Hand-over after the visit to the motion-control rental firm.

They need a six-axis robot arm on a wheeled stand that carries a film camera through fast, repeatable moves. Each rig goes to one studio, fitted out to its order; we expect 40 a year. It is a premium product, but cost still counts between equal solutions.

**What it must do**
- Carry a 20 kg camera package, its centre of gravity up to 130 mm ahead of the tool flange and 100 mm off its axis.
- Reach 1.8 m from the vertical turning axis and 3 m above the floor, and turn through 280°.
- Bolted to the floor, move the flange at 6 m/s. Standing free, swing 90° in 2 s without tipping.
- Return to a mark within ±0.1 mm.
- Work in rain effects and dust: IP65.

**Moving it**
- Stand no larger than 1.8 by 1.5 m; whole rig under 800 kg.
- One person prepares it for rolling by hand, with 75 mm clear under the stand for cable guards.
- A fork truck with tines 120 by 50 mm lifts it.
- An end that rolls squarely into a wall at 0.4 m/s must take no harm.

**Safety**
- The arm holds its position when power fails.
- Emergency stops in reach from both long sides and the rear.
- A trapped person can be freed by moving the arm by hand.

**What it must fit**
- Tool flange to ISO 9409-1-50-4-M6.
- Camera on two 3/8-16 screws 25 mm apart; 15 mm rods at 60 mm centres, 85 mm under the lens axis.
- M12 floor anchors.
- The separate 400 V control cabinet, by one umbilical.

We are machine builders who weld and machine. We can't grind gear teeth, and our milling machines are too short for the long arm parts; only the gantry router takes those.

The designer's answer:

## What 20 kg at full stretch asks

The package's centre lies up to 130 mm beyond the flange. I set the links at 150 mm (offset of the shoulder), 825, 925 and 110 mm, so the flange reaches 2,010 mm. On a 900 mm stand the shoulder axis is 1,450 mm up and the flange gets to 3,310 mm.

About the vertical axis the stretched arm has roughly 225 kg m² (estimate). A 90° swing in 1.5 s needs 4 × 90 / 1.5² = 160°/s², or 630 Nm.

## Standing free or bolted down

The flat pads reach 423 mm from the middle lengthwise and 551 mm sideways. At the estimated 605 kg they resist 605 × 9.81 × 0.423 = 2,510 Nm. The stretched arm already uses about 1,450 Nm. The drives' peak of 2,450 Nm can't be added to that, so there are two modes: M12 anchors for full speed, and 160°/s² when free. Even then the outward pull at 120°/s adds 1,450 / 9.81 × 2.09² × 1.45 m = 940 Nm, so the pads alone keep only about 120 Nm in hand. A 20 mm floor plate puts 119 kg low in the stand.

## Choices

| Question | Chosen | Rejected, and why |
|---|---|---|
| Feet | Flat pads, with castors on four screw jacks | Castors alone: the swivels have play, and the camera would feel it |
| Shoulder balance | Spring in the upper arm, about 330 Nm with the arm level | Counterweight 0.3 m behind the axis: 112 kg more. Nothing: about 1,170 Nm to hold, which is all the brake has |
| Main reducers | Hollow cycloidal, motor beside the axis | In-line planetary: blocks the middle, so cables hang outside a joint that turns 320° |
| Wrist motors | In the forearm, driving by mitre gears and belts | A motor on the bend axis: 168 mm more on a wrist 142 mm wide |
| Arm links | Sand castings | Milled from solid: the upper arm starts as a 168 kg block |

Spring: 14 mm wire gives 46 N/mm; 103 mm of compression on a 70 mm crank gives 330 Nm.

## Six joints, load against drive

| Axis | Needs with 20 kg | Drive | Rated / peak |
|---|---|---|---|
| 1 turn | 630 Nm | 12 Nm × 117 × 0.88 | 1,240 / 2,450 Nm |
| 2 shoulder | 840 held (estimate), 490 more to accelerate | same | 1,240 / 2,450 |
| 3 elbow | 229 for the package, about 155 for forearm and wrist | 4.8 × 108.9 × 0.88 | 460 / 1,100 |
| 4 roll | 196 N × 0.26 m = 51 | 2 × 78 × 0.88 | 137 / 450 |
| 5 bend | 51 and the hand's own weight | 1.6 × 81 × 0.62 | 80 / 150 |
| 6 flange | 196 N × 0.1 m = 20 | 1.6 × 33.3 × 0.62 | 33 / 55 |

Axis 2 goes above its rated torque only while it accelerates. Its link is held by eight M12 screws: 8 × 40 kN × 0.15 × 65 mm = 3,120 Nm by friction, above the peak. Each main reducer brings its own output bearings; the supplier must confirm them for the tilting load, about 1,450 Nm at rest on axis 1 and more in motion.

Every motor has a brake. That of axis 2 holds 10 × 117 = 1,170 Nm against 840.

Lifting the brake of axis 2 or 3 would let a stretched arm sink on a trapped person. So these two are cranked against their shut brakes: press an emergency stop, pull the rubber plug from the sloping cover of shoulder or elbow, and put an 8 mm hexagon crank of 200 mm throw into the motor's rear shaft end. Axis 2 takes the brake's 10 Nm and, when lifting, 840 / (117 × 0.88) = 8.2 Nm more: about 91 N at the hand, for 3.1° a turn. Axis 3 takes 7 + 384 / (108.9 × 0.88) = 11 Nm, or 55 N. The crank is a loose tool on a cord at the stand's cable hook; it isn't in the parts list yet, and must be added before this goes to the workshop. A brake that was forced round is tested before the rig works again.

The other four brakes are lifted by a button and selector. A 24 V battery of 1.2 Ah in the cabinet feeds them when the mains fails; the largest draws 0.55 A, so it lasts over an hour.

We can't grind tooth flanks, so the spur pairs are hobbed with 0.1 mm of backlash, hardened and run in. They sit before the 39:1 reducers, which divide their play.

## Stopping an arm that overruns

Axes 1 to 3 each have a steel dog that meets aluminium honeycomb 1° past the controller's limit. On axis 2 the peak torque presses it with 2,450 Nm / 131 mm / (38 × 15 mm) = 33 MPa; it crushes at 50 MPa. On axis 1 the travel, overrun and dog leave only 31°, so one long block with a steel strike plate at each end serves both directions.

## Rolling, lifting and bumping

Each jack is a Tr20×4 screw turned through mitre gears by a crank of 217 mm throw. With half the rig (up to 710 kg with its load) on one jack, 3.5 kN needs about 7.2 Nm, or 33 N at the hand. The thread locks itself. Twenty-five turns lift the pads 100 mm.

The fork tubes are 140 by 65 mm inside. Two sprung buffers at each end take 78 J in 70 mm of stroke.

## Materials and processes at 40 a year

| Pieces | Material | Process and what it asks |
|---|---|---|
| Stand | S235, mostly 6 mm; floor 20, top 25 | Laser, press brake, welding; the arm's seat is milled after welding, and whether the router clears a stand 0.9 m high must be checked first |
| Jacks | S235 tube, C45 screw, bronze nut, aluminium head and clamp | Sawn, turned, milled |
| Base | Cast iron | Sand cast; weight here does no harm |
| Shoulder, upper arm, elbow, forearm, two sloping covers | A356 | Sand cast with draft and cores; machined at the joints, the long ones on the router |
| Round arm covers | 5052, 2 mm | Spun |
| Spur gears | 42CrMo4 | Turned, hobbed, hardened, bores ground |
| Gear covers, wrist housing, tilting body | 6061 | Milled |
| Wrist sleeves; tool flange | 7075; 42CrMo4 | Turned |
| Balancer | S235 tube, C45 ends, rod and crank, bronze piston, spring steel | Turned, milled, coiled |
| Gaskets | Foam | Laser; no tool to buy |
| Camera mount | 6061 | Milled, turned, laser |

Bought: motors, reducers, bearings, belts, mitre gears, castors, honeycomb, connectors and stop buttons.

## Cables and water

The harness runs through the hollow middles of axes 1 to 4, in bores of 38, 38, 38 and 29 mm. It is clamped on both sides of each joint at mid-travel and twists between the clamps. The camera loom leaves the forearm and hangs free to the camera. The umbilical plugs into the stand's far side.

The covers of stand, shoulder, elbow and arm close on foam gaskets with metal spacers, so screws can't over-squeeze them; the wrist's are bedded in sealant. A V-ring shuts the gap of axis 1, and rubber plugs shut the two crank holes. The stand is welded tight and has two breather drains.

## Assembly and service

Weld and coat the stand, then hang on the jacks, two M10 screws each. Fit the interface board and the stand's harness, then build base and shoulder on the bench and lower them on. The balancer goes into the upper arm with its spring parked by a nut, so its crank fits unloaded. Elbow and forearm follow as one group, then the arm's harness, the wrist with its motors, the hand, the covers and the camera.

Motor 1 comes out downward through the stand, whose rear panel opens. A hatch in the forearm reaches the wrist motors' plugs. A crushed stop block means parting its joint.

## Check against the brief

| Target | Verdict |
|---|---|
| 20 kg package | Met by the drives; bearing load to be confirmed |
| 1.8 m out, 3 m up, 280° | Met: 2.01 m, 3.31 m, 320° |
| 6 m/s bolted down | Met: 200°/s × 2.01 m = 7.0 m/s |
| 90° in 2 s, free | Missed so far: 1.5 s by calculation, but nothing yet stops the drives from running with the castors up, when a power failure rocks the rig; tipping to be worked out with the braked castors' wider stance, then tested |
| ±0.1 mm | To be tested; gear play on axis 1 alone is 0.08 mm in all at full reach, and the reducers' own lost motion, from their supplier, must be added before release |
| IP65 | To be tested |
| 1.8 × 1.5 m | Met: 1.60 × 1.32 m over buffers and turned-out castors; 1.72 m long if the cranks are left level |
| Under 800 kg | 605 kg estimated, perhaps 690 with the heavy floor; to be weighed |
| Hand lift, 75 mm | Met: 100 mm |
| Fork tines | Met: 120 × 50 mm in tubes of 140 × 65 mm |
| 0.4 m/s into a wall | Met with the arm folded inside the buffers, the cranks hanging down and the castors trailing: 57 J at 710 kg against 78 J |
| Holds without power | Met: brakes on all axes; axis 2, the tightest, holds 1,170 Nm against 840 |
| Stops on three sides | Long sides met, with buttons about 0.8 m up. The rear one, at about 0.57 m, is under the 0.6 m that ISO 13850 recommends and must move up its panel |
| Freeing by hand | Missed until the loose crank is added: it moves axes 2 and 3 against their shut brakes, with about 91 N by calculation; the others are freed by a button and selector that lift one brake at a time, on a battery. The camera must be held before axis 4, 5 or 6 is released |
| Flange, camera, rods, anchors, 400 V cabinet | Met: four M6 on 50 mm; 3/8-16 screws 25 mm apart; 15 mm rods at 60 mm, 85 mm under the lens; 14 mm anchor holes; one umbilical |
| Cost | Not costed |

Weak spots, none of them settled yet:
- Standing free, the castors must be wound down to touch and be braked. On the pads alone a power failure with 20 kg rocks the rig by about 5°, and by nearly 20° if axis 1 is turning too (estimates). Before this goes to the workshop, the drives need an interlock that frees them only with the pads on the floor and all four castors touching and braked, or with all four anchors fitted, and allows full speed only with the anchors. How it senses a brake that swivels with its castor is still to be settled. The model still lacks this interlock, as well as the loose hand crank for axes 2 and 3.
- An uneven floor needs shims above the pads; the parts list still lacks them.
- With 20 kg falling at full speed, the elbow's stop block is pressed almost solid. It needs a longer block, or a lower speed near the limit.
- The upper arm meets the stand's sill at about −131° of axis 2, short of its own range, so the controller must bar that zone. The limit still stands at −137.5° with the stop behind it: both must come in, or the sill must move.
- The thin cast walls may hold small voids; the first castings are to be inspected for them.

design.py (build123d, millimetres) builds the pieces and their assembly, and ends with product, the parts list, where each made piece names the folder of its shop programs. Its other words: bodies: what moves as one, the first standing still; joins: how the copies of a body hold; joints: a tree, each at 0 in the pose drawn; stops: copies that meet at the end of a range; loops: pins that close a linkage; couples: gears, screws, belts and cables; springs: their two ends; order: each copy with the way it comes from, and how far; show: about six seconds of the product at work; yearly: how many are made in a year; spec: the ratings, loads, sizes and flows of such a product; drives: what moves each axis; tools: tool points with their payload; harnesses: wires and cables with their ends, holds and runs, cut to length; tolerances: datums, sizes and fits that matter, by piece. Part 1 of 6:

FILE: design.py
"""A six-axis cinema camera robot on a welded pedestal with four jack castors."""

import functools
import math
from collections import defaultdict, namedtuple
from types import SimpleNamespace as Sizes

from build123d import *


# ---- Axes. In each link's frame z runs along the link and y along axes 2, 3 and 5; angles count from the arm upright.
PEDESTAL_H = 900
SHOULDER_OUT, SHOULDER_H, UPPER_ARM_L, FOREARM_L, WRIST_L = 150, 550, 825, 925, 110
POSE = {1: -5, 2: 41.5, 3: 92.5, 4: 10, 5: 46, 6: -105}
LIMITS = {1: (-160, 160), 2: (-137.5, 137.5), 3: (-150, 150), 4: (-270, 270), 5: (-105, 120), 6: (-270, 270)}
SPEEDS = {1: 200, 2: 200, 3: 255, 4: 315, 5: 360, 6: 870}
JOINT_GAP, PILOT_DEPTH, HUB_GRIP = 2, 4, 19  # between two links; of a link on its reducer; under the hub screws
LEAD_IN, PLAY, TIGHT = 0.5, 0.04, 0.04  # chamfer of fits; what comes off a spigot; what a pressed one gains
WIDE_PLAY, GROUND_TIGHT, RUBBER_TIGHT = 0.1, 0.015, 1.6  # the same for spigots over 100 mm, bearings, and rubber
HUB_PLAY = 0.02  # off a ground shaft where a keyed hub slides on, so that no press force goes through its bearings
DOWEL_SLOT = Sizes(width=8, length=9, depth=11)  # in each link, for its carrier's pin: it points at the axis, so the pilot centres and the pin only clocks
PLATE_SLOT = Sizes(width=4, length=5, depth=5)  # in the wrist's motor plate, for its second pin: it points at the first
DOWEL_POSITION = 0.02  # the zone in which a round dowel hole lies, where a second pin or a pilot fits with it
O_RING = Sizes(cord=2, groove=(3, 1.5), out=3, lead=1)  # groove: width and depth; out: from the spigot's edge; lead: chamfer of a bore that it enters

# ---- End stops of axes 1 to 3: a steel dog beside the reducer's case runs in a groove of the link on its carrier, with a crush block at each end.
# The blocks bear the drive's peak torque unharmed. They give at 1.5 times that or more, take 1470, 1490 and 410 J, and are renewed after such a crash
LARGE_DOG = Sizes(name="Large", groove=(111, 151), tooth=16, foot=(108, 151), width=64, thick=11.5, screws=(140, 21))  # groove: radii; foot: from the axis
MEDIUM_DOG = Sizes(name="Medium", groove=(83, 109), tooth=14, foot=(82, 115), width=52, thick=9.5, screws=(108, 17))
BASE_DOG = Sizes(**{**vars(LARGE_DOG), "name": "Base", "groove": (118, 144)})
END_STOPS = {1: Sizes(dog=BASE_DOG, at=0, wall=15), 2: Sizes(dog=LARGE_DOG, at=180, wall=24), 3: Sizes(dog=MEDIUM_DOG, at=-90, wall=18)}  # wall: between the groove's ends
STOP_OVERRUN, STOP_ROOM, CRUSH_MPA = 1, 1, 50  # degrees past the controller's limit; round the dog's tooth; what the blocks give at
STOP_DEPTH, STOP_CORNER, STOP_RIB = 16, 4.5, 8  # of the groove; the hub's floor is so much thicker behind it
# On axis 1 the groove's ends open into one pocket, whose long block serves both ways: the dog drives one strike plate in, and the other bears on the pocket's end
STOP_POCKET = Sizes(radii=(111, 151), depth=20, plate=6)
DOG_BOSS = 38  # depth of the boss round the dog's pocket in the shoulder

# ---- Pedestal. Its rings are the inner corners of one quarter: the side's end (x, y), the end face's end (x, y), and z.
SHELL_T, PANEL_T, TOP_T, RAIL_T = 6, 2, 24, 12
FLOOR_T, FLOOR_DRAINS, DRAIN_THREAD = 20, [(-440, -300), (440, 300)], (20, 1.5)  # a heavy floor keeps the rig down, and two breather drains keep it dry
BELT_Z, CREASE_Z, FLOOR_Z, RAIL_Z = 375, 208, 210, 12
BELT_X, BELT_Y, APRON_X = 457, 386, 490
LOW_RING = ((BELT_X, BELT_Y), (519, 324), BELT_Z)
HIGH_RING = ((173, 288), (223, 238), PEDESTAL_H - 4)
SKIRT = Sizes(half=(462, 420), fold=72, ledge=21, flare=4, radius=8)  # half: width at the ledge and at the rail; fold and flare: from the upright; ledge: the flat between the bends
LEG_TOP_AT, LEG_RIDGE, LEG_AT_CREASE = (450, -397), (320, -528), (302, 457)  # the ridge's two ends (x, y); x of the inner and the outer edge at the crease
SHOE_T, SHOE_EDGE = 20, [(212, -441, 3), (320, -531, 6), (412, -441, 3)]  # the plate between a leg and the foot rail
RAIL_EDGE = [(428, -404, 5), (428, -490, 20), (358, -556, 20), (298, -556, 20), (188, -448, 20)]
GUSSET_EDGE = [(400, FLOOR_Z), (400, 76), (462, 76), (550, 184, 8), (APRON_X, FLOOR_Z)]
PAD_EDGE, PAD_T, SOLE_T = [(423, -436, 10), (423, -488, 15), (356, -551, 15), (300, -551, 15), (226, -478, 10), (226, -436, 10)], 10, 2  # on an uneven floor, shims go between pad and rail
PAD_SCREWS = [(408, -462), (340, -535)]
# Standing free, with the castors wound down to touch and braked, axes 1 and 2 are held to 160 deg/s2 in a shot and to their brakes' 1170 Nm in a stop.
ANCHOR_D, ANCHOR_AT = 14, [(376, -499)]  # holes for the studio's M12 floor anchors, which the drives' peak torque needs
FORK_X, FORK_TUBE = 298, (150, 75, 5, 8)  # box sections: width, height, wall, corner radius
BEAM, SILL, SILL_X, SILL_L = (130, 80, 6, 12), (50, 65, 3, 5), -197, 462
RIB_Y, RIB_W, RIB_WINDOW, RIB_CLIP_X, RIB_CLIP_Z = 200, 330, (220, 520), 140, (172, 472)
PANEL_EDGE, HATCH_EDGE = [(319, 14, 4), (237, 592, 4)], [(280, 44, 25), (208, 556, 25)]  # in the rear face, across and up the slope
ACCESS_T, HATCH_FOAM = 4, (10, 6.5)  # the panel, and its gasket free and fitted: deep enough to follow the welded seat
PANEL_SCREWS = [(0, 576), (0, 28), *[(u * way, v) for u, v in ((224, 576), (259, 326), (295, 82)) for way in (1, -1)]]
BLANK_AT, BLANK_SIZE = (78, 460), (214, 96)
TAG_EDGE = [(-228, 468, 4), (-36, 468, 4), (-36, 511, 4), (-100, 511, 3), (-100, 546, 4), (-164, 546, 4), (-164, 511, 3), (-228, 511, 4)]
TAG_SCREWS = [(-200, 489), (-64, 489)]
SIDE_STOP_AT, REAR_STOP_AT, STOP_HOLE = (0, 430), (0, 212), 22.3  # panel hole to IEC 60947-5-1
LATCH_AT, LATCH = (0, 134), Sizes(size=(60, 44, 30), cam=22, pitch=42, floor=4)
HOOK_AT, HOOK = (214, 384), Sizes(rod=8, height=28, reach=44, drop=44, radius=12)
GLAND_AT, GLAND_THREAD, FEED_D = (-230, 78), 25, 14
SIDE_SCREWS = [(360, 158), (222, 348)]
HANDLE_AT, HANDLE = (0, 235), (8, 30, 64, 12)  # on the front face; rod, height, span, bend radius
COWL_AT, COWL, COWL_L = (0, 72), (40, 70, 4), 100  # under it; an angle section's legs and wall
INLET_AT, INLET_WINDOW, INLET_SCREWS = (-110, 280), (113, 36), (130, 32)  # heavy-duty connector, size 24 B, in the far belt

# ---- Jacks, castors and track buffers
COLUMN, JACK_LEG, OUTRIGGER_BOX = (55, 55, 3, 5), (48, 48, 3, 4), (50, 80, 8, 12)
OUTRIGGER_T, OUTRIGGER_Y, OUTRIGGER_LIP = 10, (440, 536), 56  # the jack's bracket: its ends, the outer one flush with the outrigger's, and its lip under the outrigger
CLAMP = Sizes(y=460, width=36, thick=70, lip=12, toe=(10, 14), pitch=34)  # the block that holds the bracket on; its top lip hooks over the outrigger with a toe
JACK_AT = (BELT_X + BEAM[0] + OUTRIGGER_T + COLUMN[0] / 2, 512)
CASTOR_H, CASTOR_PLATE, CASTOR_SCREWS, CASTOR_TRAIL, WHEEL_D, WHEEL_W = 196, (140, 110), (105, 80), 62, 160, 46
JACK_FOOT_T, LEG_TOP, COLUMN_TOP, JACK_SHAFT = 8, 530, 570, 12
JACK_THREAD = Sizes(d=20, pitch=4, depth=2.25, angle=30)  # trapezoidal Tr20x4, DIN 103, which locks itself
JACK_RAISE, JACK_STROKE = 10, 100  # how far a wheel goes up off the floor, and down past the pads
JACK_NUT_Z, JACK_NUT_PIN_Z, THRUST_BEARING, THRUST_PLATE_Z = 500, 516, (12, 26, 9), (559, 567)
HEAD_W, HEAD_Z, HEAD_ROOM, CRANK_Z = 72, (556, 632), 50, 607
CRANK = Sizes(out=60, throw=217, handle=41, radius=18, knob=36)
JACKS = [(-1, -1, 0), (1, -1, 175), (1, 1, 150), (-1, 1, 58)]  # side in x and y, and the way that the castor trails
BUFFER_Y, BUFFER_Z, BUFFER_STROKE, BUFFER_ROD, BUFFER_PCD = 270, 253, 70, 20, 56
BUFFER_SPRING = (4.5, 34, 14, 184)  # wire, outside diameter, active coils, free length
BUFFER_LEVELS = (-5, 62, 232, 304)  # from the apron: the guide's two ends, the head's two ends

# ---- Base
BASE_H, BASE_R, BASE_WALL = 331, (167, 161), 11  # radius at the foot and at the top
FOOT_T, FOOT_HALF, FOOT_FRONT_R, GUSSET_X, GUSSET_H = 48, 168, 215, 112, 122
GUSSET_ROOT = 266  # over this width the corners between gusset and column are filled, so that the sand stands
FOOT_SCREWS = [(x, y * way) for x, y in ((-140, 140), (138, 132)) for way in (1, -1)]
FOOT_GRIP, FOOT_DOWELS = 38, [(-145, 0), (190, 0)]
FOOT_DATUM, FOOT_NOTCH = Sizes(x=60, length=44, height=22, depth=3), Sizes(length=16, height=6, depth=6)  # a milled reference face on the side, and a prising notch at the rear
RATING_PLATES = {"Rating plate": (66, 108, 180), "Serial plate": (60, 62, 98)}  # width, lower and upper edge
V_RING, WEEP_D = Sizes(r=155, seat=6, height=4.5), 5  # the ring sits in a rebate of the shoulder and shuts the gap of axis 1; a hole drains the recess behind it
RECESS_X, RECESS_TOP, PLATE_X, PLATE_Z, PLATE_T = -124, 282, -127, 166, 6
PLATE_SIZE, WINDOW = (160, 200), (120, 160)
FITTINGS = {"Camera line socket": ((0, -56), 20), "Air coupling": ((-25, 64), 12), "Air silencer": ((25, 64), 12), "Release button": ((-25, 14), 16), "Brake selector": ((25, 14), 16)}

# ---- Shoulder. Its side outline runs round circles (x, z, radius); rows are y and how far the outline draws in there.
JOINT_Y = 168
SHOULDER_SIDE = [(-134, 426, 32), (-106, 406, 32), (SHOULDER_OUT, SHOULDER_H, 165), (112, 653, 58), (-20, 576, 56)]
SHOULDER_ROWS = [(JOINT_Y, 4), (0, 0), (-190, 12)]
SHOULDER_BEVELS = [(-190, 612, 120), (-190, 404, 232)]  # y, z, and the way that the bevel looks
SHOULDER_EDGE_R, SHOULDER_WALL, COVER_WALL, COVER_GRIP = 16, 9, 4.5, 9
GASKET_FREE, GASKET_T, SPACER_D = 1.5, 1, {5: 10, 6: 12}  # each cover squeezes its gasket down to a steel spacer round each screw
STOP_LUG = (204, 44, 340)  # reach, width, underside; for a stop of the user's own that narrows the range of axis 1
SHOULDER_SPLIT = Plane((0, 0, 604), x_dir=(1, 0, 0), z_dir=(0, -1, 1))
SHOULDER_COVER_SCREWS = {(-126, -252): 270, (200, -252): 270, (-68, -30): 160, (264, 66): 35}  # place, and the way that its notch opens
NOTCH = Sizes(width=16, length=24, height=56)

# ---- Upper arm: a wide outer slab, a narrower inner one and a hub at each end. Pairs: at the shoulder, at the elbow.
ARM_Y = (180, 260, 334)  # inner face, parting, outer face
ARM_R, ARM_INNER_R, ARM_HUB_R = (170, 124), (154, 110), (163, 120)
ARM_DRAFT, ARM_EDGE_R, ARM_WALL = 3, (14, 9), 8
ARM_COVER_D, ARM_OPENING_D, ARM_COVER_T, ARM_COVER_RIM, ARM_COVER_CROWN = (314, 222), (278, 190), 2, 15, (10, 7)
PORT_D, PORT_Z = 112, (-150, -136)  # the balancer goes in here
TUBE_BOSS = (106, 25)  # diameter and height, round the bearing that takes the balancer's pull
EYE = Sizes(thread=(16, 27), collar=35, ring=(63, 35), height=62)  # DIN 580, at the elbow end

# ---- Balancer, from its pivot toward the crank
BALANCER = Sizes(pivot=748, throw=70, tube=(108, 100), ends=(85, 580), spigot=22, rod=20, piston=(20, 540), spring=(14, 96, 15, 430))
ROD_END = Sizes(bore=20, ball=25, sphere=35, head=(50, 18), shank=(30, 77), thread=30, pitch=1.5)  # ISO 12240-4, series K
SHOULDER_SCREWS, SHOULDER_THREAD, PIVOT_WASHER_T = {"Pivot": 60, "Crank": 40}, (16, 22), 3  # ISO 7379; each shoulder goes on into a reamed bore
CRANK_HUB = Sizes(radius=42, bore=54, tip=22, boss=34, z=(29, 69), seat=(26, 75), key=(16, 7, 40))  # its seat is under the tube's size, so the keyseat passes the seal's lip
CRANK_CLAMP = Sizes(reach=44, slit=4, x=-35, pitch=20)  # two M8 pinch screws: the hub holds 700 Nm by friction against the spring's 381, and the key clocks it
CIRCLIP = Sizes(root=51, groove=2.15, thick=2, outside=61)  # DIN 471, 54 x 2

# ---- Elbow: flat sides that turn into the rear face, a flat outer face between two cheeks, a bevel behind it, and a square step up to the collar
ELBOW_FRONT, ELBOW_HUB_R, ELBOW_COLLAR_R, ELBOW_WALL = 132, 120, 134, 8
ELBOW_ROWS, ELBOW_REAR, ELBOW_REAR_R = [(-126, 108), (140, 118)], -146, 50  # rows: y and half the width, at the outer and the inner face
ELBOW_CHEEK = [(87, -126, -70), (113, -50, -70), (73, -126, 66)]  # three points of the flat between a side and the outer face
ELBOW_BEVEL, ELBOW_EDGE_R, ELBOW_DRAFT = (66, 60), 5, 0.02  # the bevel's cut along y and z
ELBOW_NOSE, ELBOW_COLLAR_Z, ELBOW_HUB_Y = [(230, 10), (104, 115)], 76, 118  # the cone that turns the corners down to the collar; where collar and hub begin
ELBOW_SPLIT = Plane((0, 0, -56), x_dir=(1, 0, 0), z_dir=(0, -math.sin(math.radians(40)), -math.cos(math.radians(40))))
ELBOW_COVER_SCREWS = {(x * way, v): 90 - way * angle for x, v, angle in ((76, 122, 80), (97, -90, 100)) for way in (1, -1)}

# ---- Forearm: a slim cone, cut by four flats that run out toward the elbow in sweeping creases. Its end lies in the slanted wrist face.
FOREARM_ROOT, FOREARM_R = ELBOW_FRONT + JOINT_GAP, (110, 106, 95)  # the cone's radius at the root, the middle and the wrist
FOREARM_ROWS = [(FOREARM_ROOT, 0, 232, 228), (500, -5, 202, 170)]  # the flats: z, middle x, height, width
FOREARM_END, FOREARM_WALL, FOREARM_FLOOR, FOREARM_LIP = (140, 136), 6, 160, 18
LOOM_SOCKET, SOCKET_FLANGE = (212, 110), (28, 22.6, 3)  # z, y; the flange's side, hole pitch and thickness
STUD_AT = (545, 94)  # z, x
FOREARM_PLUGS = [((-80, -74, 282), 225), ((-77, -77, 456), 225)]  # two blanked threads along the upper edge: place, and the way that they look
HATCH_AT, HATCH_LEAN, HATCH_SIZE, HATCH_RIM, HATCH_PAD = (704, 68), 9.5, (210, 102), 17, 11  # z, x; in the underside, over the wrist motors' plugs

# ---- Wrist. Its housing's frame lies on axis 5 and leans so that z runs along the two motors. Levels along axis 5 count from the middle.
WRIST_SLANT, WRIST_FACE, WRIST_MIDDLE = 15, -91, -52
CHEEK_R, CHEEK_Y, FORK_GAP, CAP_D, CAP_T, CAP_SEAT = 67, 51, 36, 130, 3, 90
FORK_FLOOR, FORK_BACK, WRIST_SCREW_Z = (-28, -40), -102, -75
WRIST_SCREWS = [(x, y * way) for x, y in ((-108, 30), (7, 19)) for way in (1, -1)]
BELT_COVER = Sizes(y=68, floor=3, wall=3, screws=[(-105, -77), (8, -77), (-71, -2)])
WRIST_SIDES = {5: 1, 6: -1}  # the side in y on which each axis is driven
WRIST_MOTOR_AT, COUNTERSHAFT_Z, MOTOR_PLATE, MOTOR_PLATE_T = (-66, 28), -58, (92, 118), 12
BELT = Sizes(pitch=3, width=9, back=1.2, cord=0.38, y=59.8, idler=26, throw=4)  # cord: how far the pitch line lies over the pulley
PULLEYS, PULLEY_SEAT = {"Large": 45, "Small": 30}, 61.5
# Each idler turns about its screw and stands at mid-throw: it takes up or gives 2.6 mm of belt or more
BELT_STAGES = {5: Sizes(pulley="Large", length=315, screw=(-25, -53), turn=57), 6: Sizes(pulley="Small", length=294, screw=(-26, -48), turn=60)}
BEND_UNIT = Sizes(name="Bend", size=25, ratio=81, case=110, output=90, race=84, wave=61, z=(14, 25, 48), case_pcd=101, output_pcd=76, torque=(82, 178), limit=150, grams=1300)
HAND_UNIT = Sizes(name="Hand", size=20, ratio=-50, case=70, output=50, pilot=54, wave=49, z=(62, 96, 100), case_pcd=62, output_pcd=41, torque=(33, 73), limit=55, grams=750)
WRIST_UNITS = {5: BEND_UNIT, 6: HAND_UNIT}
INPUT_COVER = Sizes(d=125, thick=5, boss=86, pcd=117)  # its rim lies flush with the cheek, so the belt clears the screws
TILT_HALF, TILT_R, TILT_ROOM, NOSE_Z, NECK_R = 35, 48, 46, (33, 50), 17  # the neck is a rounded square between these levels, and round beyond
OIL_WAY_D, OIL_DUCTS = 5, [(9.5, -18), (-9.5, -18)]  # past the nose bearing to the reducer of axis 6: oil goes through one and air through the other
FLANGE = Sizes(d=63, bore=31.5, deep=5, pcd=50, pilot=14)  # ISO 9409-1-50-4-M6
BEARINGS = {"6011": (55, 90, 18), "61814": (70, 90, 10), "6200": (10, 30, 9), "6900": (10, 22, 6)}
CHEEK_BEARING_Y, NOSE_BEARING_Z, SHAFT_SEAL, SHAFT_SEAL_Y = 38, 48, (14, 24, 7), 33
WRIST_SHAFT, WRIST_KEY, RETAINER_PCD, RETAINER_T = 10, (3, 3, 8), 38, 1
WRIST_MITRE = Sizes(module=1.25, teeth=20, bore=WRIST_SHAFT, front=9, back=21, hub=18, collar=13, pin=None, backlash=0.03)
TOE_ROOM = 1  # between the hand shaft's mitre gear and the hub of the wave generator of axis 5
JACK_MITRE = Sizes(module=1.5, teeth=20, bore=JACK_SHAFT, front=11, back=25, hub=22, collar=16, pin=21, backlash=0.1)

# ---- Servo motors: lengths of the winding, brake and resolver housings; torque at standstill and peak; the brake's holding torque
LARGE_MOTOR = Sizes(name="Large", side=108, corner=20, flange=12, pilot=95, pcd=115, screw=(8, 25), shaft=(19, 28), seat=18, key=6, lengths=(160, 45, 25), watts=3000, torque=(12, 30), brake=10, amps=8.5, grams=9400)
MEDIUM_MOTOR = Sizes(name="Medium", side=84, corner=20, flange=10, pilot=60, pcd=90, screw=(6, 20), shaft=(16, 23), seat=16, key=5, lengths=(135, 38, 22), watts=1700, torque=(4.8, 16), brake=7, amps=5.5, grams=4900)
SMALL_MOTOR = Sizes(name="Small", side=70, corner=14, flange=7, pilot=50, pcd=75, screw=(5, 16), shaft=(14, 23), seat=16, key=5, lengths=(105, 35, 20), watts=700, torque=(2, 7), brake=3, amps=2.8, grams=2600)
WRIST_MOTOR = Sizes(name="Wrist", side=55, corner=5, flange=6, pilot=40, pcd=63, screw=(4, 12), shaft=(10, 30), seat=12, key=3, lengths=(120, 30, 18), watts=750, torque=(1.6, 4.8), brake=2, amps=2.6, grams=1900)
MOTOR_PILOT_H, SOCKET_H, SOCKET_Z = 2.5, 10, (-40, -70)  # power socket, signal socket
SHAFT_END = Sizes(short=0.5, thread=(5, 12.5))  # a shaft ends inside its spur pinion, with a centre hole to DIN 332 DS
PINION_WASHER = Sizes(bore=5.3, d=25, thick=3.5, sink=11.2)  # for an ISO 10642 screw, which clamps the pinion to the shaft's shoulder
PINION_RECESS = Sizes(d=26, depth=4)  # washer and screw lie below the pinion's face, clear of the gear cover
MOTOR_SEAL = Sizes(height=4, width=4)  # section of the lip seal in each flange, which keeps the gears' grease out of motor and brake
# To free a trapped person, a hexagon crank turns the motors of these axes against their shut brakes, through a plugged hole in the cover behind each
RESCUE = Sizes(axes=(2, 3), key=8, deep=12, hole=24, rim=30, seats={2: -189.5, 3: -124.5})  # seats: y of the plug's seat in each cover

# ---- Hollow cycloidal drives: z = 0 is the output face, the motor lies behind. Screws are (thread, length)
LOBES, WHEEL_GAP, TUBE_SEAL_Z, COVER_LIP, COVER_ANGLES = 39, 6, -9, 3, (50, 95, 180, 265, 310)
BACKLASH = 0.05  # off the teeth of each spur gear, with room for their growth in hardening: the shop grinds no flanks, so each pair is run in
CARRIER_RELIEF = 1.5  # between the gear cover and the turning carrier
WHEEL_SEAT = 3  # how deep a spur wheel sits on its reducer's shaft
GREASE_AT, GREASE_DUCT_D, GREASE_DUCT_Z = 140, 4, -30  # fresh grease goes up the case to the far disc, and drives the old out by the plug behind the spur wheel
LARGE = Sizes(name="Large", motor=LARGE_MOTOR, flange=256, body=212, race=180, output=160, length=72, flange_z=(-34, -18), wall=29, case_pcd=234, case_screw=(10, 35),
              output_pcd=130, output_screw=(12, 80), through=True, post=19, pin=5, throw=1.3, shaft=82, shaft_screw=(5, 16), tube=(55, 38), tube_seal=(70, 8), module=2, teeth=(66, 22), width=16,
              floor=12, cover_pcd=196, cover_screw=(6, 50), post_at=(-50, 50), limit=2450, grams=15500)
MEDIUM = Sizes(name="Medium", motor=MEDIUM_MOTOR, flange=200, body=164, race=138, output=120, length=62, flange_z=(-30, -16), wall=25, case_pcd=182, case_screw=(8, 30),
               output_pcd=98, output_screw=(10, 35), through=False, post=14, pin=4, throw=1, shaft=67, shaft_screw=(4, 16), tube=(44, 38), tube_seal=(60, 7), module=1.5, teeth=(67, 24), width=14,
               floor=9, cover_pcd=152, cover_screw=(5, 40), post_at=None, limit=1100, grams=7800)
SMALL = Sizes(name="Small", motor=SMALL_MOTOR, flange=170, body=142, race=118, output=104, length=58, flange_z=(-26, -14), wall=21, case_pcd=156, case_screw=(6, 25),
              output_pcd=84, output_screw=(8, 70), through=True, post=13, pin=3.5, throw=0.85, shaft=55, shaft_screw=(4, 16), tube=(34, 29), tube_seal=(50, 7), module=1.5, teeth=(50, 25), width=14,
              floor=9, cover_pcd=131, cover_screw=(5, 40), post_at=(20, 52), limit=450, grams=5200)
DRIVES = {1: LARGE, 2: LARGE, 3: MEDIUM, 4: SMALL}

# ---- Harness posts and clips, interface board
POSTS, POST_D = {"Short": 40, "Long": 110}, 14
ARM_POSTS = [(122, 0), (66, 794)]  # x, z in the upper arm
BOARD_AT, BOARD_SIZE, BOARD_SCREWS, BOARD_UP, BOARD_T = (-42, 0), (120, 170), (108, 158), 10, 1.6
TOP_CABLE_HOLE, GROMMET = (45, 105), Sizes(hole=68, bore=62, rim=74)
TOP_SEAT, TOP_SKIM = ((390, 342), (24, 0)), 1  # size and middle of the arm's seat, and how deep it is milled into the welded pedestal
EARTH_AT, ARM_EARTH_AT = (-130, -60), (85, -80)  # under the top plate; x, z in the upper arm

# ---- Camera mount: z runs on from the flange, x along the lens
ADAPTOR_T, MOUNT_T, MOUNT_X, MOUNT_W, RISER = 16, 12, (-178, 60), 80, (84, 35, 92)  # riser: length, height, width
CAMERA_AT, CAMERA_SIZE, CAMERA_SCREWS = -84, (128, 104, 120), [(-80, 0), (-105, 0)]  # 3/8-16 UNC
CAMERA_SCREW_L, CAMERA_SCREW_OUT = 50.8, 5.5  # what stands out of the rod block, ISO 1222
RODS = Sizes(d=15, apart=60, under_lens=85, x=(-130, 165))  # 15 mm lightweight rod standard
LENS_L, LENS_D, LOOM_CLIPS = 148, 92, [(54, 0), (-165, -14)]
CAMERA_MODULE, SCREEN_AT, SCREEN = (26, 92, 108), (-76, 152), (60, 32, 3)  # the socket module at the camera's back; x, z and size of the display on its side
CHEESE_EDGE, CHEESE_T = [(-121, 70, 4), (-72, 70, 4), (-72, 90, 4), (-101, 90, 4), (-101, 133, 4), (-121, 133, 4)], 4  # x, z of the accessory plate beside it
CHEESE_SCREWS, CHEESE_HOLES = [(-82, 80), (-111, 123)], [(-97, 80), (-111, 80), (-111, 94), (-111, 108)]
AERIAL = Sizes(at=(34, 166), droop=42, d=11, length=66)  # y, z on the camera's back


# ======== Sketches and features that many pieces share ========

CUT, KEEP = Mode.SUBTRACT, Mode.INTERSECT
ORIGIN, DRILL_POINT = [(0, 0)], 118
PITCH = {3: 0.5, 4: 0.7, 5: 0.8, 6: 1, 8: 1.25, 10: 1.5, 12: 1.75, 16: 2, 20: 2.5}
CLEARANCE = {3: 3.4, 4: 4.5, 5: 5.5, 6: 6.6, 8: 9, 10: 11, 12: 13.5, 16: 17.5}
Holes = namedtuple("Holes", "kind plane spots d depth through above pitch lead", defaults=(False, 0, 0, LEAD_IN))


def level(z, way=1):
    """The plane at height z that looks up, or down."""
    return Plane((0, 0, z), x_dir=(1, 0, 0), z_dir=(0, 0, way))


def side(y, way=-1, x=0, z=0):
    """The plane at y that looks along way; looking along -y, its sketch reads (x, z)."""
    return Plane((x, y, z), x_dir=(1, 0, 0), z_dir=(0, way, 0))


def front(x, way=1, y=0, z=0):
    """The plane at x that looks along way; looking along +x, its sketch reads (y, z)."""
    return Plane((x, y, z), x_dir=(0, way, 0), z_dir=(way, 0, 0))


def polar(radius, angle):
    return radius * math.cos(math.radians(angle)), radius * math.sin(math.radians(angle))


def bolt_circle(d, count, start=0):
    return [polar(d / 2, start + 360 * k / count) for k in range(count)]


def grid(across, along, centre=(0, 0)):
    return [(centre[0] + i * across / 2, centre[1] + j * along / 2) for i, j in ((1, 1), (-1, 1), (-1, -1), (1, -1))]


def mirrored(half):
    """A whole outline from its half at positive u."""
    return [*half, *[(-c[0], *c[1:]) for c in reversed(half)]]


def joined(turns, plane):
    """A face from corners and arcs (start, middle, end), with straight lines between them."""
    edges = []
    for turn, following in zip(turns, turns[1:] + turns[:1]):
        if len(turn) == 3:
            edges.append(Edge.make_three_point_arc(*turn))
        if (Vector(turn[-1]) - Vector(following[0])).length > 1e-6:
            edges.append(Edge.make_line(turn[-1], following[0]))
    face = Face(Wire(edges))
    return plane * (face if face.normal_at().Z > 0 else -face)


def outline(corners, plane=Plane.XY):
    """A sketch through corners (u, v) or (u, v, radius)."""
    turns = []
    for before, corner, after in zip([corners[-1], *corners], corners, [*corners[1:], corners[0]]):
        tip = Vector(corner[:2])
        if len(corner) == 2 or not corner[2]:
            turns.append([tip])
            continue
        a, b = (Vector(before[:2]) - tip).normalized(), (Vector(after[:2]) - tip).normalized()
        half, r = math.acos(a.dot(b)) / 2, corner[2]
        turns.append([tip + a * (r / math.tan(half)), tip + (a + b).normalized() * (r / math.sin(half) - r), tip + b * (r / math.tan(half))])
    return joined(turns, plane)


def oblong(width, height, radius=0, plane=Plane.XY, centre=(0, 0)):
    return outline([(*corner, radius) for corner in grid(width, height, centre)], plane)


def hexagon_sketch(flats, z=0):
    return outline(bolt_circle(flats / math.cos(math.pi / 6), 6), level(z))


def belt(circles, plane=Plane.XY):
    """A sketch like a belt laid anticlockwise round circles (u, v, radius); one with a negative radius presses on its back."""
    normals = [math.atan2(b[1] - a[1], b[0] - a[0]) - math.acos((a[2] - b[2]) / math.dist(a[:2], b[:2])) for a, b in zip(circles, circles[1:] + circles[:1])]
    turns = []
    for (u, v, r), start, end in zip(circles, normals[-1:] + normals, normals):
        sweep = (end - start) % math.copysign(math.tau, r)
        turns.append([(u + r * math.cos(start + sweep * f), v + r * math.sin(start + sweep * f)) for f in (0, 0.5, 1)])
    return joined(turns, plane)


def slot_sketch(slot, plane, centre, turn=0):
    return belt([(centre[0] + u, centre[1] + v, slot.width / 2) for u, v in bolt_circle(slot.length - slot.width, 2, turn)], plane)


def sector(radii, half, plane=Plane.XY, corner=0):
    """A sketch of a part of a ring that reaches so many degrees either side of x."""
    face = joined([[polar(r, way * angle) for angle in (-half, 0, half)] for r, way in zip(radii, (-1, 1))], plane)
    return face.fillet_2d(corner, face.vertices()) if corner else face


def turned(profile, plane=Plane.XY, mode=Mode.ADD):
    """Revolves a half section (radius, z) about the plane's normal."""
    revolve(plane * outline(profile, Plane.XZ), Axis(plane.origin, plane.z_dir), mode=mode)


def rounds(d, z0, z1, plane=Plane.XY, spots=ORIGIN, mode=Mode.ADD):
    """Cylinders from z0 to z1 along the plane's normal."""
    with Locations(*[plane.location * Pos(u, v, (z0 + z1) / 2) for u, v in spots]):
        Cylinder(d / 2, abs(z1 - z0), mode=mode)


def stepped(z, outside, inside=(), edge=LEAD_IN):
    """The half section of a turned piece that starts at z. Steps are (diameter, up to z); every outer corner is chamfered."""
    def contour(steps, way):
        points, low = [], z
        for k, (d, high) in enumerate(steps):
            free = [d and (not 0 <= n < len(steps) or way * (d - steps[n][0]) > 2 * edge) for n in (k - 1, k + 1)]
            points += [(d / 2 - way * edge, low), (d / 2, low + edge)] if free[0] and edge else [(d / 2, low)]
            points += [(d / 2, high - edge), (d / 2 - way * edge, high)] if free[1] and edge else [(d / 2, high)]
            low = high
        return points
    return contour(outside, 1) + contour(inside or [(0, outside[-1][1])], -1)[::-1]


def drilled(plane, spots, d, depth, through=True):
    return Holes("drill", plane, spots, d, depth, through)


def tapped(plane, spots, d, depth, through=False, pitch=None):
    return Holes("tap", plane, spots, d, depth, through, 0, pitch or PITCH[d])


def reamed(plane, spots, d, depth, through=True):
    return Holes("ream", plane, spots, d, depth, through)


def sunk(plane, spots, d, above):
    """Flat seats in the plane, cut down from so far above it."""
    return Holes("sink", plane, spots, d, 0, False, above)


def bored(plane, d, depth, spots=ORIGIN, through=False, fit=True, lead=LEAD_IN):
    """A milled or bored recess; one that locates something has a lead-in."""
    return Holes("seat" if fit else "recess", plane, spots, d, depth, through, lead=lead)


def pilot_hole(holes):
    """Diameter and depth of the hole that is drilled before a tap or reamer."""
    if holes.kind == "tap":
        return round(holes.d - holes.pitch + 0.01, 1), holes.depth + 2 * holes.pitch
    return round(holes.d, 1) - 0.15, holes.depth + holes.through


def drill(*patterns):
    """Cuts hole patterns into the piece that is being built, against each plane's normal."""
    for holes in patterns:
        r, depth, top = holes.d / 2, holes.depth, holes.above
        section = [(0, top), (r + holes.lead, top), (r, top - holes.lead)] if holes.kind == "seat" else [(0, top), (r, top)]
        section.append((r, -depth))
        if holes.kind == "tap" and not holes.through:
            d, deeper = pilot_hole(holes)
            section += [(d / 2, -depth), (d / 2, -deeper)]
            r, depth = d / 2, deeper
        pointed = holes.kind in ("drill", "tap", "ream") and not holes.through
        section.append((0, -depth - pointed * r / math.tan(math.radians(DRILL_POINT / 2))))
        tool = Solid.revolve(outline(section, Plane.XZ), 360, Axis.Z)
        add([holes.plane.location * Pos(u, v) * tool for u, v in holes.spots], mode=CUT)


def turned_piece(profile, *patterns):
    with BuildPart() as piece:
        turned(profile)
        drill(*patterns)
    return piece.part


def flat_piece(sketch, thickness, holes=(), windows=(), patterns=()):
    """A plate on z = 0 with cut holes (diameter, spots), windows and machined hole patterns."""
    with BuildPart() as plate:
        extrude(sketch, thickness)
        for d, spots in holes:
            rounds(d, 0, thickness, spots=spots, mode=CUT)
        for window in windows:
            extrude(window, thickness, mode=CUT)
        drill(*patterns)
    return plate.part


def box_tube(size, z0, z1, *patterns):
    width, height, wall, radius = size
    with BuildPart() as tube:
        extrude(oblong(width, height, radius, level(z0)), z1 - z0)
        extrude(oblong(width - 2 * wall, height - 2 * wall, radius - wall, level(z0)), z1 - z0, mode=CUT)
        drill(*patterns)
    return tube.part


def threads_of(*patterns):
    """The threads of tapped hole patterns, as the product lists them."""
    return [{"male": False, "d": h.d, "pitch": h.pitch, "from": h.plane.from_local_coords((u, v, 0)), "to": h.plane.from_local_coords((u, v, -h.depth))}
            for h in patterns if h.kind == "tap" for u, v in h.spots]


def stud(d, z0, z1, pitch=None):
    return [{"male": True, "d": d, "pitch": pitch or PITCH[d], "from": (0, 0, z0), "to": (0, 0, z1)}]


def key_sketch(width, length, x, z):
    """The outline of a parallel key that lies along z, in the plane at x."""
    return belt([(0, z - (length - width) / 2, width / 2), (0, z + (length - width) / 2, width / 2)], front(x))


def keyway_depth(bore, height):
    """From the axis to the floor of a hub's keyway, DIN 6885."""
    return bore / 2 + 0.4 * height + 0.3


def keyway(bore, width, z0, z1, height=None):
    reach = keyway_depth(bore, height or width)
    extrude(oblong(reach, width, 0, level(z0), (reach / 2, 0)), z1 - z0, mode=CUT)


def tooth_angle(module, teeth, radius, backlash):
    """Half the angle that a 20 degree involute tooth takes at a radius."""
    involute = lambda a: math.tan(a) - a
    pitch_r, pressure = module * teeth / 2, math.radians(20)
    rolled = math.acos(min(1, pitch_r * math.cos(pressure) / radius))
    return math.degrees((math.pi * module / 2 - backlash) / (2 * pitch_r) + involute(pressure) - involute(rolled))


def gear_sketch(module, teeth, plane, turn=0):
    pitch_r = module * teeth / 2
    root, tip = pitch_r - 1.25 * module, pitch_r + module
    foot = max(root, pitch_r * math.cos(math.radians(20)))
    flank = [(r, tooth_angle(module, teeth, r, BACKLASH)) for r in (foot, (foot + tip) / 2, tip)]
    turns = []
    for middle in (turn + 360 * k / teeth for k in range(teeth)):
        rising, falling = [polar(r, middle - a) for r, a in flank], [polar(r, middle + a) for r, a in flank[::-1]]
        turns += [[polar(root, middle - flank[0][1])], rising, falling, [polar(root, middle + flank[0][1])]]
    return joined(turns, plane)


def make_mitre_gear(gear):
    """A catalogue mitre gear with its cone's apex at the origin; it has a cross pin or a keyway."""
    pitch_r, step = gear.module * gear.teeth / 2, gear.module * math.sqrt(0.5)
    cone, virtual = pitch_r * math.sqrt(2), gear.teeth * math.sqrt(2)
    flank = [(math.tan(math.pi / 4 + math.atan(h * gear.module / cone)), math.sqrt(2) * tooth_angle(gear.module, virtual, cone + h * gear.module, gear.backlash)) for h in (-1.25, -0.3, 0.4, 1)]
    star = lambda z: outline([polar(r * z, 360 * (k + 0.25) / gear.teeth + way * a) for k in range(gear.teeth) for way in (-1, 1) for r, a in flank[::-way]], level(z))
    heel = pitch_r + 1.6 * step
    with BuildPart() as mitre:
        loft([star(gear.front), star(heel)], ruled=True)
        turned([(0, 0), (2 * pitch_r, 0), (0, 2 * pitch_r)], mode=KEEP)
        turned(stepped(heel - 1, [(gear.hub, gear.back - 0.5), (gear.collar, gear.back)], edge=0))
        rounds(gear.bore, 0, gear.back, mode=CUT)
        if gear.pin:
            rounds(4, -gear.hub, gear.hub, front(0, z=gear.pin), mode=CUT)
        else:
            keyway(gear.bore, WRIST_KEY[0], 0, gear.back)
    return mitre.part


# ======== Pedestal ========

Facet = namedtuple("Facet", "plane corners")


def facet(*points):
    """The plane and flat outline of a plate whose inner face has these corners, anticlockwise from outside."""
    a, b, c = (Vector(p) for p in points[:3])
    plane = Plane((a + b) / 2, x_dir=b - a, z_dir=(b - a).cross(c - b))
    return Facet(plane, [tuple(plane.to_local_coords(Vector(p)))[:2] for p in points])


def ring_corner(ring, which, sx, sy):
    return ring[which][0] * sx, ring[which][1] * sy, ring[2]


def skirt_line():
    """The skirt's outer face as (y, z), from the crease down: the ends of its two bends, and its lower edge."""
    inside, outside = SKIRT.radius, SKIRT.radius + SHELL_T
    crease = Vector(-BELT_Y - SHELL_T, CREASE_Z)
    ledge = crease - (inside, 0) + polar(inside, -SKIRT.fold)
    nose = ledge + polar(SKIRT.ledge, -90 - SKIRT.fold)
    flare = nose + polar(outside, -SKIRT.fold) - polar(outside, -SKIRT.flare)
    drop = (flare.Y + polar(SHELL_T, -SKIRT.flare)[1] - RAIL_Z - RAIL_T) / math.cos(math.radians(SKIRT.flare))
    return crease, ledge, nose, flare, flare + polar(drop, -90 - SKIRT.flare)


def leg_facet(at_crease):
    """A leg's plate runs from the belt's corner down the ridge, along its shoe and back up the skirt, round the ledge."""
    crease, ledge, nose, flare, edge = skirt_line()
    z = RAIL_Z + RAIL_T + SHOE_T
    top, ridge = Vector(*LEG_TOP_AT, BELT_Z - SHELL_T), Vector(*LEG_RIDGE, z)
    normal = (ridge - top).cross(Vector(at_crease, crease.X, crease.Y) - top)
    corner = nose + polar((SKIRT.radius + SHELL_T) * math.tan(math.radians(SKIRT.fold - SKIRT.flare) / 2), -90 - SKIRT.fold)
    line = [Vector(crease.X, top.Z), crease, ledge, corner, flare + (edge - flare) * ((flare.Y - z) / (flare.Y - edge.Y))]
    seam = [Vector(top.X - (normal.Y * (y - top.Y) + normal.Z * (z - top.Z)) / normal.X, y, z) for y, z, _ in line]
    return facet(seam[-1], ridge, top, *seam[:-1]) if at_crease < ridge.X else facet(top, ridge, *seam[::-1])


SIDE_FACET = facet(ring_corner(LOW_RING, 0, -1, -1), ring_corner(LOW_RING, 0, 1, -1), ring_corner(HIGH_RING, 0, 1, -1), ring_corner(HIGH_RING, 0, -1, -1))
END_FACET = facet(ring_corner(LOW_RING, 1, -1, 1), ring_corner(LOW_RING, 1, -1, -1), ring_corner(HIGH_RING, 1, -1, -1), ring_corner(HIGH_RING, 1, -1, 1))
CORNER_FACET = facet(ring_corner(LOW_RING, 0, 1, -1), ring_corner(LOW_RING, 1, 1, -1), ring_corner(HIGH_RING, 1, 1, -1), ring_corner(HIGH_RING, 0, 1, -1))
INNER_LEG, OUTER_LEG = map(leg_facet, LEG_AT_CREASE)
SKIRT_EDGE = [(SKIRT.half[0], 0), (SKIRT.half[0], 30), (SKIRT.half[1], math.dist(*skirt_line()[-2:]))]  # x, and the way down from the lower bend
BEAM_Z = BELT_Z - BEAM[1] / 2
BELT_EDGE = [(SKIRT.half[0], CREASE_Z), (SKIRT.half[0], CREASE_Z + SHELL_T), (APRON_X + SHELL_T, CREASE_Z + SHELL_T), (APRON_X + SHELL_T, BELT_Z - BEAM[1]), (BELT_X, BELT_Z - BEAM[1]), (BELT_X, BELT_Z),
             *[(FORK_X + way * (FORK_TUBE[0] / 2 + 0.2), BELT_Z - drop * FORK_TUBE[1]) for way, drop in ((1, 0), (1, 1), (-1, 1), (-1, 0))]]
INLET_FACE = side(-BELT_Y - SHELL_T, -1, -INLET_AT[0], INLET_AT[1])
INLET_HOLES = tapped(INLET_FACE, grid(*INLET_SCREWS), 4, SHELL_T, True)
LATCH_SCREWS = [(way * LATCH.pitch / 2, -3) for way in (1, -1)]
LATCH_HOLES = tapped(level(SHELL_T), [(LATCH_AT[0] + u, LATCH_AT[1] + v) for u, v in LATCH_SCREWS], 5, SHELL_T, True)
SIDE_SCREW_HOLE = tapped(level(SHELL_T), SIDE_SCREWS, 5, SHELL_T, True)
HATCH_HOLES = tapped(level(SHELL_T), PANEL_SCREWS, 6, SHELL_T, True)
PAD_HOLES = tapped(level(PAD_T), PAD_SCREWS, 8, PAD_T, True)
RAIL_HOLES = drilled(level(RAIL_T), mirrored(PAD_SCREWS), CLEARANCE[8], RAIL_T)
DRAIN_HOLES = tapped(level(0, -1), FLOOR_DRAINS, DRAIN_THREAD[0], FLOOR_T, True, DRAIN_THREAD[1])
BUFFER_SPOTS = [(way * BUFFER_Y, BUFFER_Z) for way in (1, -1)]
BUFFER_SCREWS = bolt_circle(BUFFER_PCD, 4, 45)
APRON_HOLES = tapped(level(SHELL_T), [(y + u, z + v) for y, z in BUFFER_SPOTS for u, v in BUFFER_SCREWS], 6, SHELL_T, True)
BLANK_SCREWS = [(BLANK_AT[0] + i * (BLANK_SIZE[0] / 2 - 8), BLANK_AT[1] + j * (BLANK_SIZE[1] / 2 - 8)) for i in (-1, 0, 1) for j in (-1, 0, 1) if i or j]
TOP_HOLES = [tapped(level(TOP_T), FOOT_SCREWS, 16, TOP_T, True), reamed(level(TOP_T), FOOT_DOWELS, 12, 14, False), tapped(level(TOP_T), grid(*BOARD_SCREWS, BOARD_AT), 4, 10),
             tapped(level(0, -1), [EARTH_AT], 6, 14)]
RIB_HOLES = tapped(level(SHELL_T), [(way * RIB_CLIP_X, z) for way in (-1, 1) for z in RIB_CLIP_Z], 6, SHELL_T, True)


def make_skirt(inlet=False):
    """Belt, ledge and skirt in one folded plate, notched for the fork tubes and the beams."""
    crease, ledge, nose, flare, _ = skirt_line()
    below = lambda at, lean: Plane((0, at.X, at.Y), (1, 0, 0), (0, *polar(-1, -lean)))
    section = lambda at, lean: oblong(2 * SKIRT.half[0], SHELL_T, 0, Plane(below(at, lean).location * Rot(90, 0, 0)), (0, -SHELL_T / 2))
    hinge = lambda at, lean, out: Axis(below(at, lean).offset(out).origin, (-out, 0, 0))
    with BuildPart() as skirt:
        extrude(outline(mirrored(BELT_EDGE), side(-BELT_Y)), SHELL_T)
        revolve(section(crease, 0), hinge(crease, 0, SKIRT.radius), SKIRT.fold)
        extrude(section(ledge, SKIRT.fold), SKIRT.ledge)
        revolve(section(nose, SKIRT.fold), hinge(nose, SKIRT.fold, -SKIRT.radius - SHELL_T), SKIRT.fold - SKIRT.flare)
        extrude(outline(mirrored([(x, -drop) for x, drop in SKIRT_EDGE]), below(flare, SKIRT.flare)), -SHELL_T)
        if inlet:
            extrude(oblong(*INLET_WINDOW, 3, INLET_FACE), -SHELL_T, mode=CUT)
            drill(INLET_HOLES)
    return skirt.part


def make_facet_plate(which):
    return flat_piece(outline(which.corners), SHELL_T)


def make_side_plate():
    return flat_piece(outline(SIDE_FACET.corners), SHELL_T, [(STOP_HOLE, [SIDE_STOP_AT])], patterns=[LATCH_HOLES, SIDE_SCREW_HOLE])


def make_rear_plate():
    return flat_piece(outline(END_FACET.corners), SHELL_T, windows=[outline(mirrored(HATCH_EDGE))], patterns=[HATCH_HOLES])

def make_access_panel():
    holes = [(CLEARANCE[6], PANEL_SCREWS), (5.4, BLANK_SCREWS + TAG_SCREWS), (STOP_HOLE, [REAR_STOP_AT]), (GLAND_THREAD + 0.3, [GLAND_AT])]
    return flat_piece(outline(mirrored(PANEL_EDGE)), ACCESS_T, holes, [oblong(BLANK_SIZE[0] - 34, BLANK_SIZE[1] - 34, 5, centre=BLANK_AT)])


def make_panel_gasket():
    return flat_piece(outline(mirrored(PANEL_EDGE)), HATCH_FOAM[0], [(SPACER_D[6] - 0.5, PANEL_SCREWS)], [outline(mirrored(HATCH_EDGE))])


def make_blanking_plate():
    return flat_piece(oblong(*BLANK_SIZE, 4, centre=BLANK_AT), PANEL_T, [(CLEARANCE[4], BLANK_SCREWS)])


def make_tag_plate():
    return flat_piece(outline(TAG_EDGE), PANEL_T, [(CLEARANCE[4], TAG_SCREWS)])


def top_seat():
    size, middle = TOP_SEAT
    return oblong(*size, 12, level(TOP_T + TOP_SKIM), middle)


def make_top_plate():
    """Carries the arm. Motor 1 comes out downward through the window, and the harness rises through the round hole."""
    half = [(x, -y) for x, y in HIGH_RING[:2]] + [HIGH_RING[1], HIGH_RING[0]]
    reach, r = LARGE_MOTOR.side / 2 + 3, LARGE_MOTOR.corner
    window = outline(mirrored([(reach, -reach, r), (reach, reach, r), (16, reach, 4), (13, reach + SOCKET_H, 4)]), Plane((centres(LARGE), 0)))
    with BuildPart() as plate:
        add(flat_piece(outline(mirrored(half)), TOP_T + TOP_SKIM, [(GROMMET.hole, [TOP_CABLE_HOLE])], [window]))
        extrude(top_seat(), -TOP_SKIM, mode=CUT)
        drill(*TOP_HOLES)
    return plate.part


def make_grommet():
    return turned_piece(stepped(-TOP_T - 1, [(GROMMET.hole + RUBBER_TIGHT, 0), (GROMMET.rim, 2)], [(GROMMET.bore, 2)], 0.9))


def make_floor_plate():
    return flat_piece(oblong(2 * APRON_X, 2 * BELT_Y, 3), FLOOR_T, patterns=[DRAIN_HOLES])


def make_breather_drain():
    with BuildPart() as fitting:
        add(make_fitting(DRAIN_THREAD[0], 15, [(22, 14)], 24))
        rounds(8, -15, 11, mode=CUT)
        rounds(3, -12, 12, side(0, z=8.5), mode=CUT)
    return fitting.part


def make_rib():
    height = PEDESTAL_H - TOP_T - FLOOR_Z - FLOOR_T
    return flat_piece(oblong(RIB_W, height, 3, centre=(0, height / 2)), SHELL_T, windows=[oblong(*RIB_WINDOW, 40, centre=(0, 40 + RIB_WINDOW[1] / 2))], patterns=[RIB_HOLES])


def make_apron():
    low, high = FLOOR_Z, BELT_Z - BEAM[1]
    return flat_piece(oblong(2 * BELT_Y, high - low, 2, centre=(0, (low + high) / 2)), SHELL_T, [(32.4, BUFFER_SPOTS)], patterns=[APRON_HOLES])


def make_foot_rail():
    return flat_piece(outline(mirrored(RAIL_EDGE)), RAIL_T, [(ANCHOR_D, mirrored(ANCHOR_AT))], patterns=[RAIL_HOLES])


def make_leg_shoe():
    return flat_piece(outline(SHOE_EDGE), SHOE_T)


def make_gusset():
    return flat_piece(outline(GUSSET_EDGE), SHELL_T)


def make_fork_tube():
    return box_tube(FORK_TUBE, -BELT_Y - SHELL_T, BELT_Y + SHELL_T)


def make_beam():
    return box_tube(BEAM, -BELT_Y - SHELL_T, BELT_Y + SHELL_T)


def make_sill():
    return box_tube(SILL, -SILL_L / 2, SILL_L / 2)


def bent_rod(d, points, radius):
    with BuildPart() as rod:
        with BuildLine() as path:
            FilletPolyline(*points, radius=radius)
        with BuildSketch(Plane(points[0], z_dir=Vector(points[1]) - Vector(points[0]))):
            Circle(d / 2)
        sweep(path=path.line)
    return rod.part


HOOK_PATH = [(0, 0, 0), (0, 0, HOOK.height), (HOOK.reach, 0, HOOK.height), (HOOK.reach, -HOOK.drop, HOOK.height)]


def make_cable_hook():
    return bent_rod(HOOK.rod, HOOK_PATH, HOOK.radius)


HANDLE_PATH = [(0, way * HANDLE[2] / 2, up * HANDLE[1]) for way, up in ((-1, 0), (-1, 1), (1, 1), (1, 0))]
COWL_INSIDE = [(COWL[0], COWL[2]), (COWL[2], COWL[2]), (COWL[2], COWL[1])]


def make_front_handle():
    return bent_rod(HANDLE[0], HANDLE_PATH, HANDLE[3])


def make_front_cowl():
    return flat_piece(outline([(0, COWL[1]), (0, 0), (COWL[0], 0), *COWL_INSIDE]), COWL_L)


def make_cowl_cheek():
    return flat_piece(outline(COWL_INSIDE), COWL[2])


def make_strap_latch():
    """Two cheeks on a floor, and between them the cam, drawn shut on its pin"""
    width, height, depth = LATCH.size
    with BuildPart() as latch:
        extrude(outline([(-height / 2, 0), (height / 2, 0), (height / 2, depth, 5), (10 - height / 2, depth, 5), (-height / 2, 12)], front(0)), width / 2, both=True)
        extrude(oblong(LATCH.cam + 3, height, 0, level(LATCH.floor)), depth, mode=CUT)
        extrude(belt([(9, depth - 12, 11), (5 - height / 2, depth - 4, 3)], front(0)), LATCH.cam / 2, both=True)
        rounds(6, -width / 2 - 1, width / 2 + 1, front(0), [(9, depth - 12)])
        drill(sunk(level(LATCH.floor), LATCH_SCREWS, 10.5, depth), drilled(level(LATCH.floor), LATCH_SCREWS, CLEARANCE[5], LATCH.floor))
    return latch.part


def make_floor_pad():
    return flat_piece(outline(PAD_EDGE), PAD_T, [(ANCHOR_D, ANCHOR_AT)], patterns=[PAD_HOLES])


def make_pad_sole():
    return flat_piece(outline(PAD_EDGE), SOLE_T, [(ANCHOR_D, ANCHOR_AT)])


# ======== Jacks: the origin lies on the floor under the column, and the crank points along -y ========

JACK_FOOT_Z = CASTOR_H + JACK_FOOT_T
HEAD_SCREW_Z, COLLAR_Z, JACK_SCREW_END = COLUMN_TOP - 7, THRUST_PLATE_Z[0] - THRUST_BEARING[2], JACK_NUT_Z - JACK_STROKE
LID_SCREWS, NUT_TOP = bolt_circle(84, 2, 45), LEG_TOP + 6
JACK_THREAD_END = NUT_TOP + JACK_RAISE - 9
COLUMN_HOLES = [tapped(front(way * COLUMN[0] / 2, way), [(0, HEAD_SCREW_Z)], 5, COLUMN[2], True) for way in (1, -1)]  # for the screws that keep the head on; they carry none of the rig
LEG_HOLES = [drilled(front(way * JACK_LEG[0] / 2, way), [(0, JACK_NUT_PIN_Z)], 6, JACK_LEG[2]) for way in (1, -1)]
NUT_HOLES = [drilled(front(way * 21, way), [(0, JACK_NUT_PIN_Z)], 6, 7.5, False) for way in (1, -1)]
CASTOR_THREADS = tapped(level(JACK_FOOT_T), grid(*CASTOR_SCREWS), 10, JACK_FOOT_T, True)  # the bolts stand fast in the foot, and lock nuts draw the castor up to it
JACK_NUT = stepped(JACK_NUT_Z, [(41.5, LEG_TOP), (47, NUT_TOP)], [(JACK_THREAD.d, NUT_TOP)])
JACK_NUT_THREAD = tapped(level(NUT_TOP), ORIGIN, JACK_THREAD.d, NUT_TOP - JACK_NUT_Z, True, JACK_THREAD.pitch)
JACK_SCREW = stepped(JACK_SCREW_END, [(JACK_THREAD.d, JACK_THREAD_END), (15, NUT_TOP + JACK_RAISE), (26, COLLAR_Z), (JACK_SHAFT - PLAY, CRANK_Z - JACK_MITRE.front)])
JACK_SCREW_HOLES = [tapped(level(JACK_SCREW_END, -1), ORIGIN, 8, 16), drilled(side(-6), [(0, CRANK_Z - JACK_MITRE.pin)], 4, 12)]
HEAD_FLOOR = CRANK_Z - JACK_MITRE.back - 0.1
HEAD_HOLES = [reamed(level(HEAD_FLOOR), ORIGIN, JACK_SHAFT, HEAD_FLOOR - COLUMN_TOP), tapped(level(HEAD_Z[1]), LID_SCREWS, 4, 9),
              reamed(side(-HEAD_W / 2), [(0, CRANK_Z)], JACK_SHAFT + 0.1, HEAD_W), drilled(side(HEAD_W / 2, 1, z=CRANK_Z - JACK_MITRE.pin), ORIGIN, 5, 12),
              *[drilled(front(way * HEAD_W / 2, way), [(0, HEAD_SCREW_Z)], CLEARANCE[5], 9) for way in (1, -1)]]
CRANK_PIN_HOLE = drilled(level(CRANK_Z + JACK_SHAFT / 2), [(0, -JACK_MITRE.pin)], 4, JACK_SHAFT)
CRANK_PATH = [(0, HEAD_W / 2, CRANK_Z), (0, -CRANK.out, CRANK_Z), (0, -CRANK.out, CRANK_Z - CRANK.throw), (0, -CRANK.out - CRANK.handle, CRANK_Z - CRANK.throw)]


def make_jack_column():
    return box_tube(COLUMN, JACK_FOOT_Z + JACK_RAISE + 2, COLUMN_TOP, *COLUMN_HOLES)


def make_thrust_plate():
    """Welded all round into the column, which stands on the thrust bearing by it. Two notches clear the head's screws."""
    inside = COLUMN[0] - 2 * COLUMN[2]
    return flat_piece(oblong(inside - 0.2, inside - 0.2, 3), THRUST_PLATE_Z[1] - THRUST_PLATE_Z[0], [(JACK_SHAFT + 1, ORIGIN), (12, bolt_circle(inside + 8, 2))])


def make_jack_leg():
    return box_tube(JACK_LEG, JACK_FOOT_Z, LEG_TOP, *LEG_HOLES)


# Bracket and clamp are drawn in the outrigger's section: x runs outward from its outer face, y upward from its middle, and z along it.
CLAMP_SCREWS, OUTRIGGER_HALF = [(way * CLAMP.pitch / 2, 0) for way in (1, -1)], OUTRIGGER_BOX[1] / 2
BRACKET_W, BRACKET_TOP = OUTRIGGER_Y[1] - OUTRIGGER_Y[0], OUTRIGGER_HALF - 7
